## Background
Coater operators who lay copper films on display glass and solar cells need a rotary copper sputtering target: a hollow, water-cooled cathode that turns round a fixed magnet bar and is replaced when worn. It lies horizontal, between a driven spindle and an outboard bearing.

## Goals
- Sputtering length of at least 2,500 mm, with at least 140 kg of copper to use from it.
- Copper at least 99.95% pure.
- Dry mass at most 260 kg, for the hoist.
- Sag between supports at most 1 mm full of water, new or worn.
- Surface run-out at most 0.4 mm.
- Holds water at 6 bar against vacuum; helium leak below 1e-8 mbar l/s.
- Worn copper goes back clean for remelting.
- Price at most €6,000, copper included, at 400 a year.

## Constraints
Distances run from the spindle face.
- Spindle: pilot for a 125 mm bore; O-ring in its face; six M8 screws on a 156 mm circle, entered from the target's side, with 15 mm washers, at 18 N m.
- Drive-end shield: target within 180 mm diameter up to 30 mm, and within 140 mm from there to 170 mm. The outboard shield covers everything beyond 2,900 mm.
- Outboard bearing: bore 50 mm, from 2,966 to 2,989 mm; the target must slide in it. Room ends at 3,010 mm.
- Magnet bar: needs the 125 mm bore clear to 2,890 mm. Its 25 mm end pin, chamfered 1 mm, ends at 2,946 ± 2 mm and rests on the target with 300 N. The pin hangs up to 13 mm off axis while the target is slid on.
- Duty: 40 kW, 10 rpm, 60 l/min of water, chamber at 1e-6 mbar. Allow for copper between 20 and 80 °C.
- No magnetic steel, and no trapped gas on the vacuum side.

**Design reasoning**

**1. What the loads come to**

Water at 6 bar gauge against vacuum is 0.7 MPa across the wall. On the 125 mm bore it pushes the far end outward with 0.7 × π/4 × 125² = 8.6 kN.

The supports are 2,978 mm apart, from the spindle face to the middle of the bearing. A 235 kg target holding 350 N of water weighs 2,655 N. With the spindle end held rigidly, the moment there is 2,655 × 2.978 / 8 = 990 N m.

Warming by 60 K lengthens the copper by 17e-6 × 2,940 × 60 = 3.0 mm, so one end must slide. The water warms by 40,000 / (1 kg/s × 4,190) = 9.5 K.

**2. Solid copper, with no carrier tube**

The alternative is a steel carrier with copper bonded round it. With a 3 mm carrier and a 1 mm bond, copper would start at 133 mm diameter. A solid tube retired at a 5 mm wall stops at 135 mm. The carrier would gain only 9 kg of usable copper over 2,500 mm, and it adds a second long tube and a bond in the heat path. The price aim decides for solid copper.

The material is oxygen-free copper, for purity and low gas release.

**3. How thick the wall starts and ends**

- Retirement at 5 mm: taken as a simple beam with the worn section all along, the tube sags 5 × 1,105 N × 2,978³ / (384 × 115,000 × 4.32e6) = 0.76 mm. At 3 mm the same sum gives 1.1 mm, which fails.
- Hoop stress at 5 mm is 0.7 × 125 / (2 × 5) = 9 MPa, low even for annealed copper, which yields from about 35 MPa.
- Using 140 kg evenly over 2,500 mm needs a new diameter of at least 162 mm. The 260 kg limit stops it near 169 mm.

I choose 165 mm outside, a 20 mm wall. It gives π/4 × (165² − 135²) × 2,500 = 17.7 million mm³, or 158 kg, to sputter.

**4. A separate neck, so that the flange can be hard**

The shield forces a step from 165 mm down to 140 mm or less. Cutting neck and flange from the tube's own hollow would avoid a joint. But a hot-extruded hollow is soft, and each M8 screw, at about 11 kN, presses 91 MPa into the copper through its washer. That would sink into annealed copper. Cold-drawing the whole thick tube to harden one flange works against the price.

So the neck is its own piece of half-hard oxygen-free copper, electron-beam welded to a 12 mm stub on the tube. The seam is 163 mm from the flange face, so weld heat does not soften the flange, and it stands clear of the shoulder.

- Neck: 138 mm outside, a 6.5 mm wall. Bending gives 990,000 / 84,300 = 12 MPa and water thrust adds 3 MPa, which the softened seam can carry: 15 MPa is under half its yield, and its fatigue strength is higher still.
- Flange: 172 mm outside and 12 mm thick. The washers reach 171 mm, and a 0.5 mm chamfer takes the rest.
- The 1 mm fillet behind the flange ends at 140 mm diameter; the washers start at 141 mm.
- Joint: taking water pressure out to the inner edge of the screw holes, each screw needs 2.0 kN for pressure and 4.2 kN for bending. It has 11 kN.

The bare flange face also carries the current.

**5. A far end that comes off**

A welded cap would need no seal, but the bearing journal would be scrapped with every target and foreign metal would reach the melt. A removable cap serves both the remelting goal and the price.

It is 316L: non-magnetic, resistant to water and hard enough for a journal. Six M6 screws sit on a 145 mm circle, the middle of the wall. At 6 N m each pulls about 5 kN, against 1.4 kN of water thrust. Wire thread inserts of Nitronic 60 stainless steel spread this over a 7.3 mm cylinder in the soft copper, about 14 MPa in shear over the engaged length.

A face seal would have to fit between bore and threads, a band of 6.35 mm; a 5 mm groove would leave under 1 mm each side. The seal is therefore radial: a 118 × 4 O-ring in a groove 118.8 mm across and 5 mm wide. The bore squeezes it by 22% and it fills 81% of the groove.

Friction at the clamped seat, 0.1 × (30 − 8.6) = 2.1 kN, carries the far end's share of tube and water, at most 1.3 kN. The plug, 124.9 mm across, backs it up, so the screws see no shear. It leads the O-ring by 21 mm, so the cap is already guided when the rubber enters.

**6. No gas pockets**

The space between O-ring and cap seat would be a slow leak. Two grooves across the tube's end face, 4 mm wide and 1 mm deep, open it to the chamber. They also let helium reach the seal in the leak test. The cap screws are drilled through for the same reason.

**7. Fitting between shield, bearing and pin**

The tube's thick part runs from 175 to 2,940 mm, its shoulder 5 mm past the drive-end shield. Cap plate, washers and screw heads add 19.6 mm, and growth 3 mm, which puts the heads at 2,962.6 mm, 3.4 mm short of the bearing.

The journal is 49.92 mm across and 45 mm long. It covers the bearing's full width cold and hot. Copper at 80 °C can make it 60 K warmer than the bearing, and it then grows 50 × 16e-6 × 60 = 0.048 mm. A play of 0.02 mm would be used up at 25 K; 0.08 mm leaves 0.032 mm, or 0.020 mm in a normal-class ring bored 0.012 mm under size. The journal's own tolerance must stay within that.

A PEEK bush in the cap carries the magnet bar's pin, with water as lubricant. A 30° funnel starts at 55 mm diameter, so it catches a 25 mm pin 15 mm off axis. The plug starts at 2,905 mm, which keeps the bore clear past 2,890 mm. The sump behind the socket ends at 2,950 mm, at least 2 mm beyond the pin. With the target 3 mm longer, 10 mm of pin still bears in the bush: 300 / (25 × 10) = 1.2 MPa, where PEEK withstands about 100 MPa.

**8. Making it, 400 a year**

This volume pays for no dies or moulds of our own.

- Tube: bought extruded hollow with stock inside and out; roughed, welded, then finished on a long lathe.
- Neck: turned from thick drawn hollow and drilled. Its locating spigot lies within the stock bored away after welding.
- Cap: turned from bar. Plug, groove, seat and socket are cut in one chucking, then it is drilled and tapped.
- Bush: turned from PEEK rod.
- Bought: FKM O-ring; six each of vented M6 × 30 screws, M6 lock washers and M6 × 18 inserts.

**9. Order of assembly**

1. Degrease tube and neck, fit them together and weld through the wall.
2. Bore the weldment, then turn outside, flange and far face on one axis. This is what holds the run-out.
3. Cut vents and threads, hone the bore for the cap's plug, clean, and wind in the inserts.
4. Press the bush into the cap and fit the O-ring.
5. Push the cap in and draw it home crosswise with screws and washers.
6. Pressure test, dry, helium test and bag.

**10. Check against the brief**

| Target | Verdict |
|---|---|
| Length 2,500 mm | Met: 2,725 mm from the shoulder to the outboard shield |
| 140 kg usable | To be tested: 158 kg if wear is even, less if it is not |
| Purity 99.95% | Met by the grade; certificate with each lot |
| Mass 260 kg | Met: tube 225, neck 5, cap 5.5, about 235 kg |
| Sag 1 mm | Met: 0.76 mm worn; new, the same sum with 2,655 N and 24.4e6 mm⁴ gives 0.33 mm |
| Run-out 0.4 mm | To be tested on each target |
| 6 bar | Met for tube, neck and screws by the figures above; the whole target is to be pressure tested |
| Leak 1e-8 mbar l/s | To be tested on each target |
| Clean remelting | Met once cap and inserts are out |
| €6,000 | Not costed; solid tube, welded neck and reusable cap serve it, but copper, weld, turning and cap must be priced before release |
| Shields, bearing, pin | Met for size: neck 138 mm, flange 172 mm, overall 2,997 mm cold and 3,000 mm hot. Sliding when hot is met by the sum, with 0.020 mm of play left for the journal's tolerance when it is 60 K warmer than the bearing. It is still to be tested before release, as the loose fit may creep in the ring |
| No magnetic steel | Met for cap, screws and washers; the inserts are of Nitronic 60 wire, which stays non-magnetic when drawn but costs more, and are still to be tested before release. Cold-drawn A2 ones can be faintly magnetic, which the brief rules out |
| No trapped gas | Met: the seal's back and the blind screw holes are vented |

Points still open:
- The inserts must be wound out before remelting; one forgotten puts steel in the melt. The remelting instructions must have all six counted out.
- The washers clear the flange fillet by only 0.5 mm, so a common 16 mm washer would just reach it. The fitting instructions must name the 15 mm one.
- Uneven wear will reach the 5 mm limit early in places and leave copper unused elsewhere. If that is more than 18 kg, the 140 kg is missed, and the tube must grow towards 169 mm or the buyer be asked for a more even magnet bar.
- The 80 °C copper temperature depends on flow round the magnet bar and is still to be tested. Before that it must be worked out from the bar's section, which the buyer has yet to give.

design.py (build123d, millimetres) builds the pieces and their assembly, and ends with product, the parts list, where each made piece names the folder of its shop programs. Its other words: bodies: what moves as one, the first standing still; joins: how the copies of a body hold; order: each copy with the way it comes from, and how far; show: about six seconds of the product at work; stands: false if it is held, hung or bolted down; mounted: what a wall, door or bench holds; spins: how it spins; part_of: the larger machine; carries: the load of its use; yearly: how many are made in a year; spec: the ratings, loads, sizes and flows of such a product.

FILE: design.py
"""Rotary copper sputtering target: a self-supporting tube with a welded flanged neck and a sealed far end."""

from math import radians, tan

from build123d import *


BORE = 125  # 125 tube class: takes the spindle's pilot and the magnet bar
EDGE = 0.5
CHAMFER = 1
LEAD_ANGLE = 20  # lead-ins for the O-ring and the bush

# Flanged neck. The flange is neither ISO-F nor CF; its O-ring lies in the coater's spindle
FLANGE_D = 172
FLANGE_T = 12
FLANGE_CIRCLE = 156
FLANGE_FILLET = 1  # ends 0.5 short of the ISO 7092 washers, 15 across, under the coater's ISO 4762 M8 screws
BOLTS = 6
BOLT_HOLE = 8.4
NECK_D = 138
NECK_L = 175  # flange face to shoulder

# Target tube
TUBE_D = 165
TUBE_L = 2765  # shoulder to far end
SHOULDER_FILLET = 2
STUB_L = 12  # brings the seam clear of the shoulder; it is welded right through and turned flush
SEAL_LEAD = 4
TAP_DEPTH = 21
DRILL_DEPTH = 25
VENT_W = 4  # two grooves pump out the room behind the O-ring and let helium reach it
VENT_DEPTH = 1
VENT_ANGLE = 15  # clear of the screws and jacking screws, however the cap is turned

# Vented cap screw, ISO 4762 M6 x 30, tightened to 6 N m for 5 kN
SCREW_D = 6
SCREW_PITCH = 1
SCREW_L = 30
HEAD_D = 10
HEAD_H = 6
KEY_AF = 5
KEY_DEPTH = 3.3
VENT_D = 1.5

# Wire thread insert, DIN 8140 M6 x 18
INSERT_D = 7.3  # thread EG M6
INSERT_DRILL = 6.3
INSERT_L = 18
INSERT_SINK = 0.75

# Spring lock washer, DIN 7980 M6, pressed flat
WASHER_D = 9.9
WASHER_SECTION = 1.6
WASHER_SPLIT = 0.3

# O-ring 118 x 4, squeezed 22% in a groove filled to 81%
RING_BORE = 118
RING_CORD = 4
GROOVE_D = 118.8
GROOVE_W = 5
GROOVE_LAND = 21  # plug's end to groove: the bore carries the cap before the O-ring enters

# End cap
CAP_D = 160
CAP_T = 12
CAP_CIRCLE = 145
CAP_HOLE = 6.6  # ISO 273 medium clearance for M6
JACKS = 3  # M6 threads in which the cap's own screws push it off
JACK_ANGLE = 180 / BOLTS
PLUG_D = BORE - 0.1
PLUG_L = 35
BEARING_BORE = 50  # the coater's outboard bearing, up to 23 wide
JOURNAL_D = BEARING_BORE - 0.08  # slides in the inner ring as the tube grows by 3, even when 60 K warmer than the ring
JOURNAL_L = 45
JOURNAL_FILLET = 5
FUNNEL_ANGLE = 30  # plug and bush lead the magnet bar's pin in from 15 off the axis
FUNNEL_DEPTH = 13
SOCKET_D = 40
SUMP_D = 36  # room for the end of the magnet bar's pin
SUMP_L = 2

# Magnet bar bush
BUSH_D = SOCKET_D + 0.1
PIN_D = 25  # end pin of the coater's magnet bar
BUSH_BORE = PIN_D + 0.4  # closes to 0.3 of play when pressed in, and to 0.2 when hot
BUSH_MOUTH = 39
BUSH_L = 30
BUSH_LEAD = 1.2

POSE_ANGLE = -15

LEAD_SLOPE = tan(radians(LEAD_ANGLE))
FUNNEL_SLOPE = tan(radians(FUNNEL_ANGLE))
FUNNEL_D = SOCKET_D + 2 * FUNNEL_DEPTH * FUNNEL_SLOPE
MOUTH_L = (BUSH_MOUTH - BUSH_BORE) / 2 / FUNNEL_SLOPE
SOCKET_DEPTH = FUNNEL_DEPTH + BUSH_L
SUMP_DEPTH = SOCKET_DEPTH + SUMP_L
SEAM_Z = NECK_L - STUB_L
GROOVE_Z = -PLUG_L + GROOVE_LAND + GROOVE_W / 2
BUSH_Z = -PLUG_L + FUNNEL_DEPTH
AXIS_HEIGHT = FLANGE_D / 2
FAR_END = NECK_L + TUBE_L
UP = (Align.CENTER, Align.CENTER, Align.MIN)
DOWN = (Align.CENTER, Align.CENTER, Align.MAX)


def rim(piece, diameter, z):
    """The circular edge of that diameter at that height."""
    circles = piece.edges().filter_by(GeomType.CIRCLE).filter_by_position(Axis.Z, z - 0.01, z + 0.01)
    return circles.filter_by(lambda edge: abs(2 * edge.radius - diameter) < 0.01)


def make_target_tube():
    with BuildPart() as tube:
        Cylinder(TUBE_D / 2, TUBE_L, align=UP)
        Cylinder(NECK_D / 2, STUB_L, align=DOWN)
        Hole(BORE / 2)
        fillet(rim(tube, NECK_D, 0), SHOULDER_FILLET)
        chamfer(rim(tube, TUBE_D, 0) + rim(tube, TUBE_D, TUBE_L), CHAMFER)
        # Lead-in, vent grooves and tapped holes for the cap
        with Locations((0, 0, TUBE_L)):
            Cone(BORE / 2, BORE / 2 + SEAL_LEAD * LEAD_SLOPE, SEAL_LEAD, align=DOWN, mode=Mode.SUBTRACT)
            Box(TUBE_D, VENT_W, VENT_DEPTH, rotation=(0, 0, VENT_ANGLE), align=DOWN, mode=Mode.SUBTRACT)
            with PolarLocations(CAP_CIRCLE / 2, BOLTS):
                CounterBoreHole(INSERT_DRILL / 2, INSERT_D / 2, TAP_DEPTH, DRILL_DEPTH)
    return tube.part


def make_flanged_neck():
    with BuildPart() as neck:
        Cylinder(FLANGE_D / 2, FLANGE_T, align=UP)
        Cylinder(NECK_D / 2, SEAM_Z, align=UP)
        Hole(BORE / 2)
        fillet(rim(neck, NECK_D, FLANGE_T), FLANGE_FILLET)
        chamfer(rim(neck, FLANGE_D, 0) + rim(neck, FLANGE_D, FLANGE_T) + rim(neck, BORE, 0), EDGE)
        with PolarLocations(FLANGE_CIRCLE / 2, BOLTS):
            Hole(BOLT_HOLE / 2)
    return neck.part


def make_end_cap():
    with BuildPart() as cap:
        Cylinder(CAP_D / 2, CAP_T, align=UP)
        Cylinder(PLUG_D / 2, PLUG_L, align=DOWN)
        with Locations((0, 0, CAP_T)):
            Cylinder(JOURNAL_D / 2, JOURNAL_L, align=UP)
        with BuildSketch(Plane.XY.offset(GROOVE_Z)):
            Circle(CAP_D / 2)
            Circle(GROOVE_D / 2, mode=Mode.SUBTRACT)
        extrude(amount=GROOVE_W / 2, both=True, mode=Mode.SUBTRACT)
        with Locations((0, 0, -PLUG_L)):
            Cylinder(SUMP_D / 2, SUMP_DEPTH, align=UP, mode=Mode.SUBTRACT)
            Cylinder(SOCKET_D / 2, SOCKET_DEPTH, align=UP, mode=Mode.SUBTRACT)
            Cone(FUNNEL_D / 2, SOCKET_D / 2, FUNNEL_DEPTH, align=UP, mode=Mode.SUBTRACT)
        fillet(rim(cap, JOURNAL_D, CAP_T), JOURNAL_FILLET)
        chamfer(rim(cap, PLUG_D, -PLUG_L) + rim(cap, JOURNAL_D, CAP_T + JOURNAL_L), CHAMFER)
        chamfer(rim(cap, CAP_D, 0) + rim(cap, CAP_D, CAP_T), EDGE)
        with PolarLocations(CAP_CIRCLE / 2, BOLTS):
            Hole(CAP_HOLE / 2)
        with PolarLocations(CAP_CIRCLE / 2, JACKS, JACK_ANGLE):
            Hole(SCREW_D / 2)
    return cap.part


def make_magnet_bar_bush():
    with BuildPart() as bush:
        Cylinder(BUSH_D / 2, BUSH_L - BUSH_LEAD, align=UP)
        with Locations((0, 0, BUSH_L)):
            Cone(BUSH_D / 2, BUSH_D / 2 - BUSH_LEAD * LEAD_SLOPE, BUSH_LEAD, align=DOWN)
        Hole(BUSH_BORE / 2)
        Cone(BUSH_MOUTH / 2, BUSH_BORE / 2, MOUTH_L, align=UP, mode=Mode.SUBTRACT)
    return bush.part


def make_o_ring():
    with BuildPart() as ring:
        Torus((GROOVE_D + RING_CORD) / 2, RING_CORD / 2)  # round here, squeezed oval by the bore
    return ring.part


def make_cap_screw():
    with BuildPart() as screw:
        Cylinder(HEAD_D / 2, HEAD_H, align=UP)
        Cylinder(SCREW_D / 2, SCREW_L, align=DOWN)
        chamfer(rim(screw, HEAD_D, HEAD_H) + rim(screw, SCREW_D, -SCREW_L), EDGE)
        with BuildSketch(Plane.XY.offset(HEAD_H)):
            RegularPolygon(KEY_AF / 2, 6, major_radius=False)
        extrude(amount=-KEY_DEPTH, mode=Mode.SUBTRACT)
        Hole(VENT_D / 2)
    return screw.part


def make_lock_washer():
    with BuildPart() as washer:
        Cylinder(WASHER_D / 2, WASHER_SECTION, align=UP)
        Hole(WASHER_D / 2 - WASHER_SECTION)
        with Locations(Location((WASHER_D / 2, 0, WASHER_SECTION / 2), (30, 0, 0))):
            Box(WASHER_D / 2, WASHER_SPLIT, 4 * WASHER_SECTION, mode=Mode.SUBTRACT)
    return washer.part


def make_thread_insert():
    with BuildPart() as insert:
        Cylinder(INSERT_D / 2, INSERT_L, align=DOWN)
        Hole(SCREW_D / 2)
    return insert.part


if __name__ == "__main__":
    flange = Pos(0, 0, AXIS_HEIGHT) * Rot(-90, 0, 0) * Rot(0, 0, POSE_ANGLE)
    far_end = flange * Pos(0, 0, FAR_END)
    holes = [far_end * place for place in PolarLocations(CAP_CIRCLE / 2, BOLTS)]
    thread_insert, lock_washer, cap_screw = make_thread_insert(), make_lock_washer(), make_cap_screw()
    assembly = Compound(children=[
        flange * Pos(0, 0, NECK_L) * make_target_tube(),  # Target tube-1
        flange * make_flanged_neck(),  # Flanged neck-1
        far_end * make_end_cap(),  # End cap-1
        far_end * Pos(0, 0, BUSH_Z) * make_magnet_bar_bush(),  # Magnet bar bush-1
        far_end * Pos(0, 0, GROOVE_Z) * make_o_ring(),  # O-ring-1
        *[hole * Pos(0, 0, -INSERT_SINK) * thread_insert for hole in holes],  # Thread insert
        *[hole * Pos(0, 0, CAP_T) * lock_washer for hole in holes],  # Lock washer
        *[hole * Pos(0, 0, CAP_T + WASHER_SECTION) * cap_screw for hole in holes],  # Cap screw
    ])

SCREWS = [f"Cap screw-{n + 1}" for n in range(BOLTS)]
WASHERS = [f"Lock washer-{n + 1}" for n in range(BOLTS)]
INSERTS = [f"Thread insert-{n + 1}" for n in range(BOLTS)]
SHELL = ["Target tube-1", "Flanged neck-1", "End cap-1", "O-ring-1"]

product = {
    "name": "Rotary copper sputtering target",
    "yearly": 400,
    "part_of": "rotary magnetron cathode of a sputter coater",
    "stands": False,
    "mounted": ["Flanged neck-1", "End cap-1"],  # the flange is bolted on; the journal turns and slides in a bearing
    "pieces": {
        "Target tube": {"folder": "target_tube", "material": "copper OFHC", "finish": "satin copper"},
        "Flanged neck": {"folder": "flanged_neck", "material": "copper OFHC", "finish": "polished copper"},
        "End cap": {"folder": "end_cap", "material": "stainless steel 316L", "finish": "stainless steel"},
        "Magnet bar bush": {"folder": "magnet_bar_bush", "material": "PEEK", "finish": "#c2b091 plastic"},
        "O-ring": {"bought": f"ORING {RING_BORE}x{RING_CORD}", "material": "rubber FKM", "finish": "black rubber"},
        "Thread insert": {
            "bought": f"wire thread insert M{SCREW_D} x {INSERT_L}, DIN 8140, Nitronic 60",  # stays non-magnetic when drawn
            "material": "stainless steel Nitronic 60", "finish": "stainless steel", "grams": 1.5,
            "threads": [{"male": male, "d": d, "pitch": SCREW_PITCH, "from": [0, 0, 0], "to": [0, 0, -INSERT_L]}
                        for male, d in ((True, INSERT_D), (False, SCREW_D))],
        },
        "Lock washer": {
            "bought": f"spring lock washer M{SCREW_D}, DIN 7980, square section, stainless A4",
            "material": "stainless steel 316", "finish": "stainless steel", "grams": 0.5,
        },
        "Cap screw": {
            "bought": f"vented socket cap screw M{SCREW_D} x {SCREW_L}, stainless A4, silver-plated",  # runs dry without galling
            "material": "stainless steel 316", "finish": "stainless steel", "grams": 8,
            "threads": [{"male": True, "d": SCREW_D, "pitch": SCREW_PITCH, "from": [0, 0, 0], "to": [0, 0, -SCREW_L]}],
        },
    },
    "bodies": {"target": [*SHELL, "Magnet bar bush-1", *INSERTS, *WASHERS, *SCREWS]},
    "joins": [
        ["Flanged neck-1", "Target tube-1", "weld"],  # electron beam, through the wall; the weldment is then bored and turned as one
        ["Magnet bar bush-1", "End cap-1", "press"],  # with a cone that bears in its funnel
    ],
    "spins": {"axis": [0, 1, 0], "at": [0, 0, AXIS_HEIGHT]},  # driven by the coater's spindle, not spinning freely
    "order": [
        {"put": ["Target tube-1"]},
        {"put": ["Flanged neck-1"], "from": [0, -1, 0], "travel": 60},
        {"put": INSERTS, "from": [0, 1, 0], "travel": 60},
        {"group": "cap", "steps": [
            {"put": ["End cap-1"]},
            {"put": ["Magnet bar bush-1"], "from": [0, -1, 0], "travel": 60},
            {"put": ["O-ring-1"], "from": [0, -1, 0], "travel": 60},
        ]},
        {"put": ["@cap"], "from": [0, 1, 0], "travel": 60},
        {"put": WASHERS, "from": [0, 1, 0], "travel": 60},
        {"put": SCREWS, "from": [0, 1, 0], "travel": 60},
    ],
    "carries": [
        {"on": ["Target tube-1"], "newtons": 350},  # the cooling water
        {"on": ["Magnet bar bush-1"], "newtons": 300},  # the far end of the magnet bar
    ],
    "show": [{"move": {"spin": 360}, "seconds": 6, "steady": True}],
    "spec": {
        "size": [FLANGE_D, FAR_END + CAP_T + JOURNAL_L, FLANGE_D],
        "grams": 235000,
        "mates": [
            ["Flanged neck-1", f"PCD {FLANGE_CIRCLE}", [0, 0, AXIS_HEIGHT], [0, -1, 0]],
            ["Flanged neck-1", f"pilot bore {BORE}"],
            ["End cap-1", f"journal {BEARING_BORE}"],
            ["Magnet bar bush-1", f"magnet bar pin {PIN_D}"],
        ],
        "vacuum": [*SHELL, *INSERTS, *WASHERS, *SCREWS],
        "wetted": [*SHELL, "Magnet bar bush-1"],
        "meets": ["Ar plasma", "water"],  # the coater's dark-space shields cover the neck, the cap and the tube's ends
        "mbar": 1e-6, "bar": 6, "range_c": [20, 80], "rpm": 10, "watts": 40000,
        # The pipe of the coater's magnet bar lets the water out before the cap, and it returns along the bore
        "flows": [{"of": "water", "bar": 6, "in": [0, FAR_END - 2 * PLUG_L, AXIS_HEIGHT], "out": [0, FLANGE_T, AXIS_HEIGHT], "bore": BORE}],
        "loads": [{"in": "Target tube-1", "bar": 6}],
    },
}
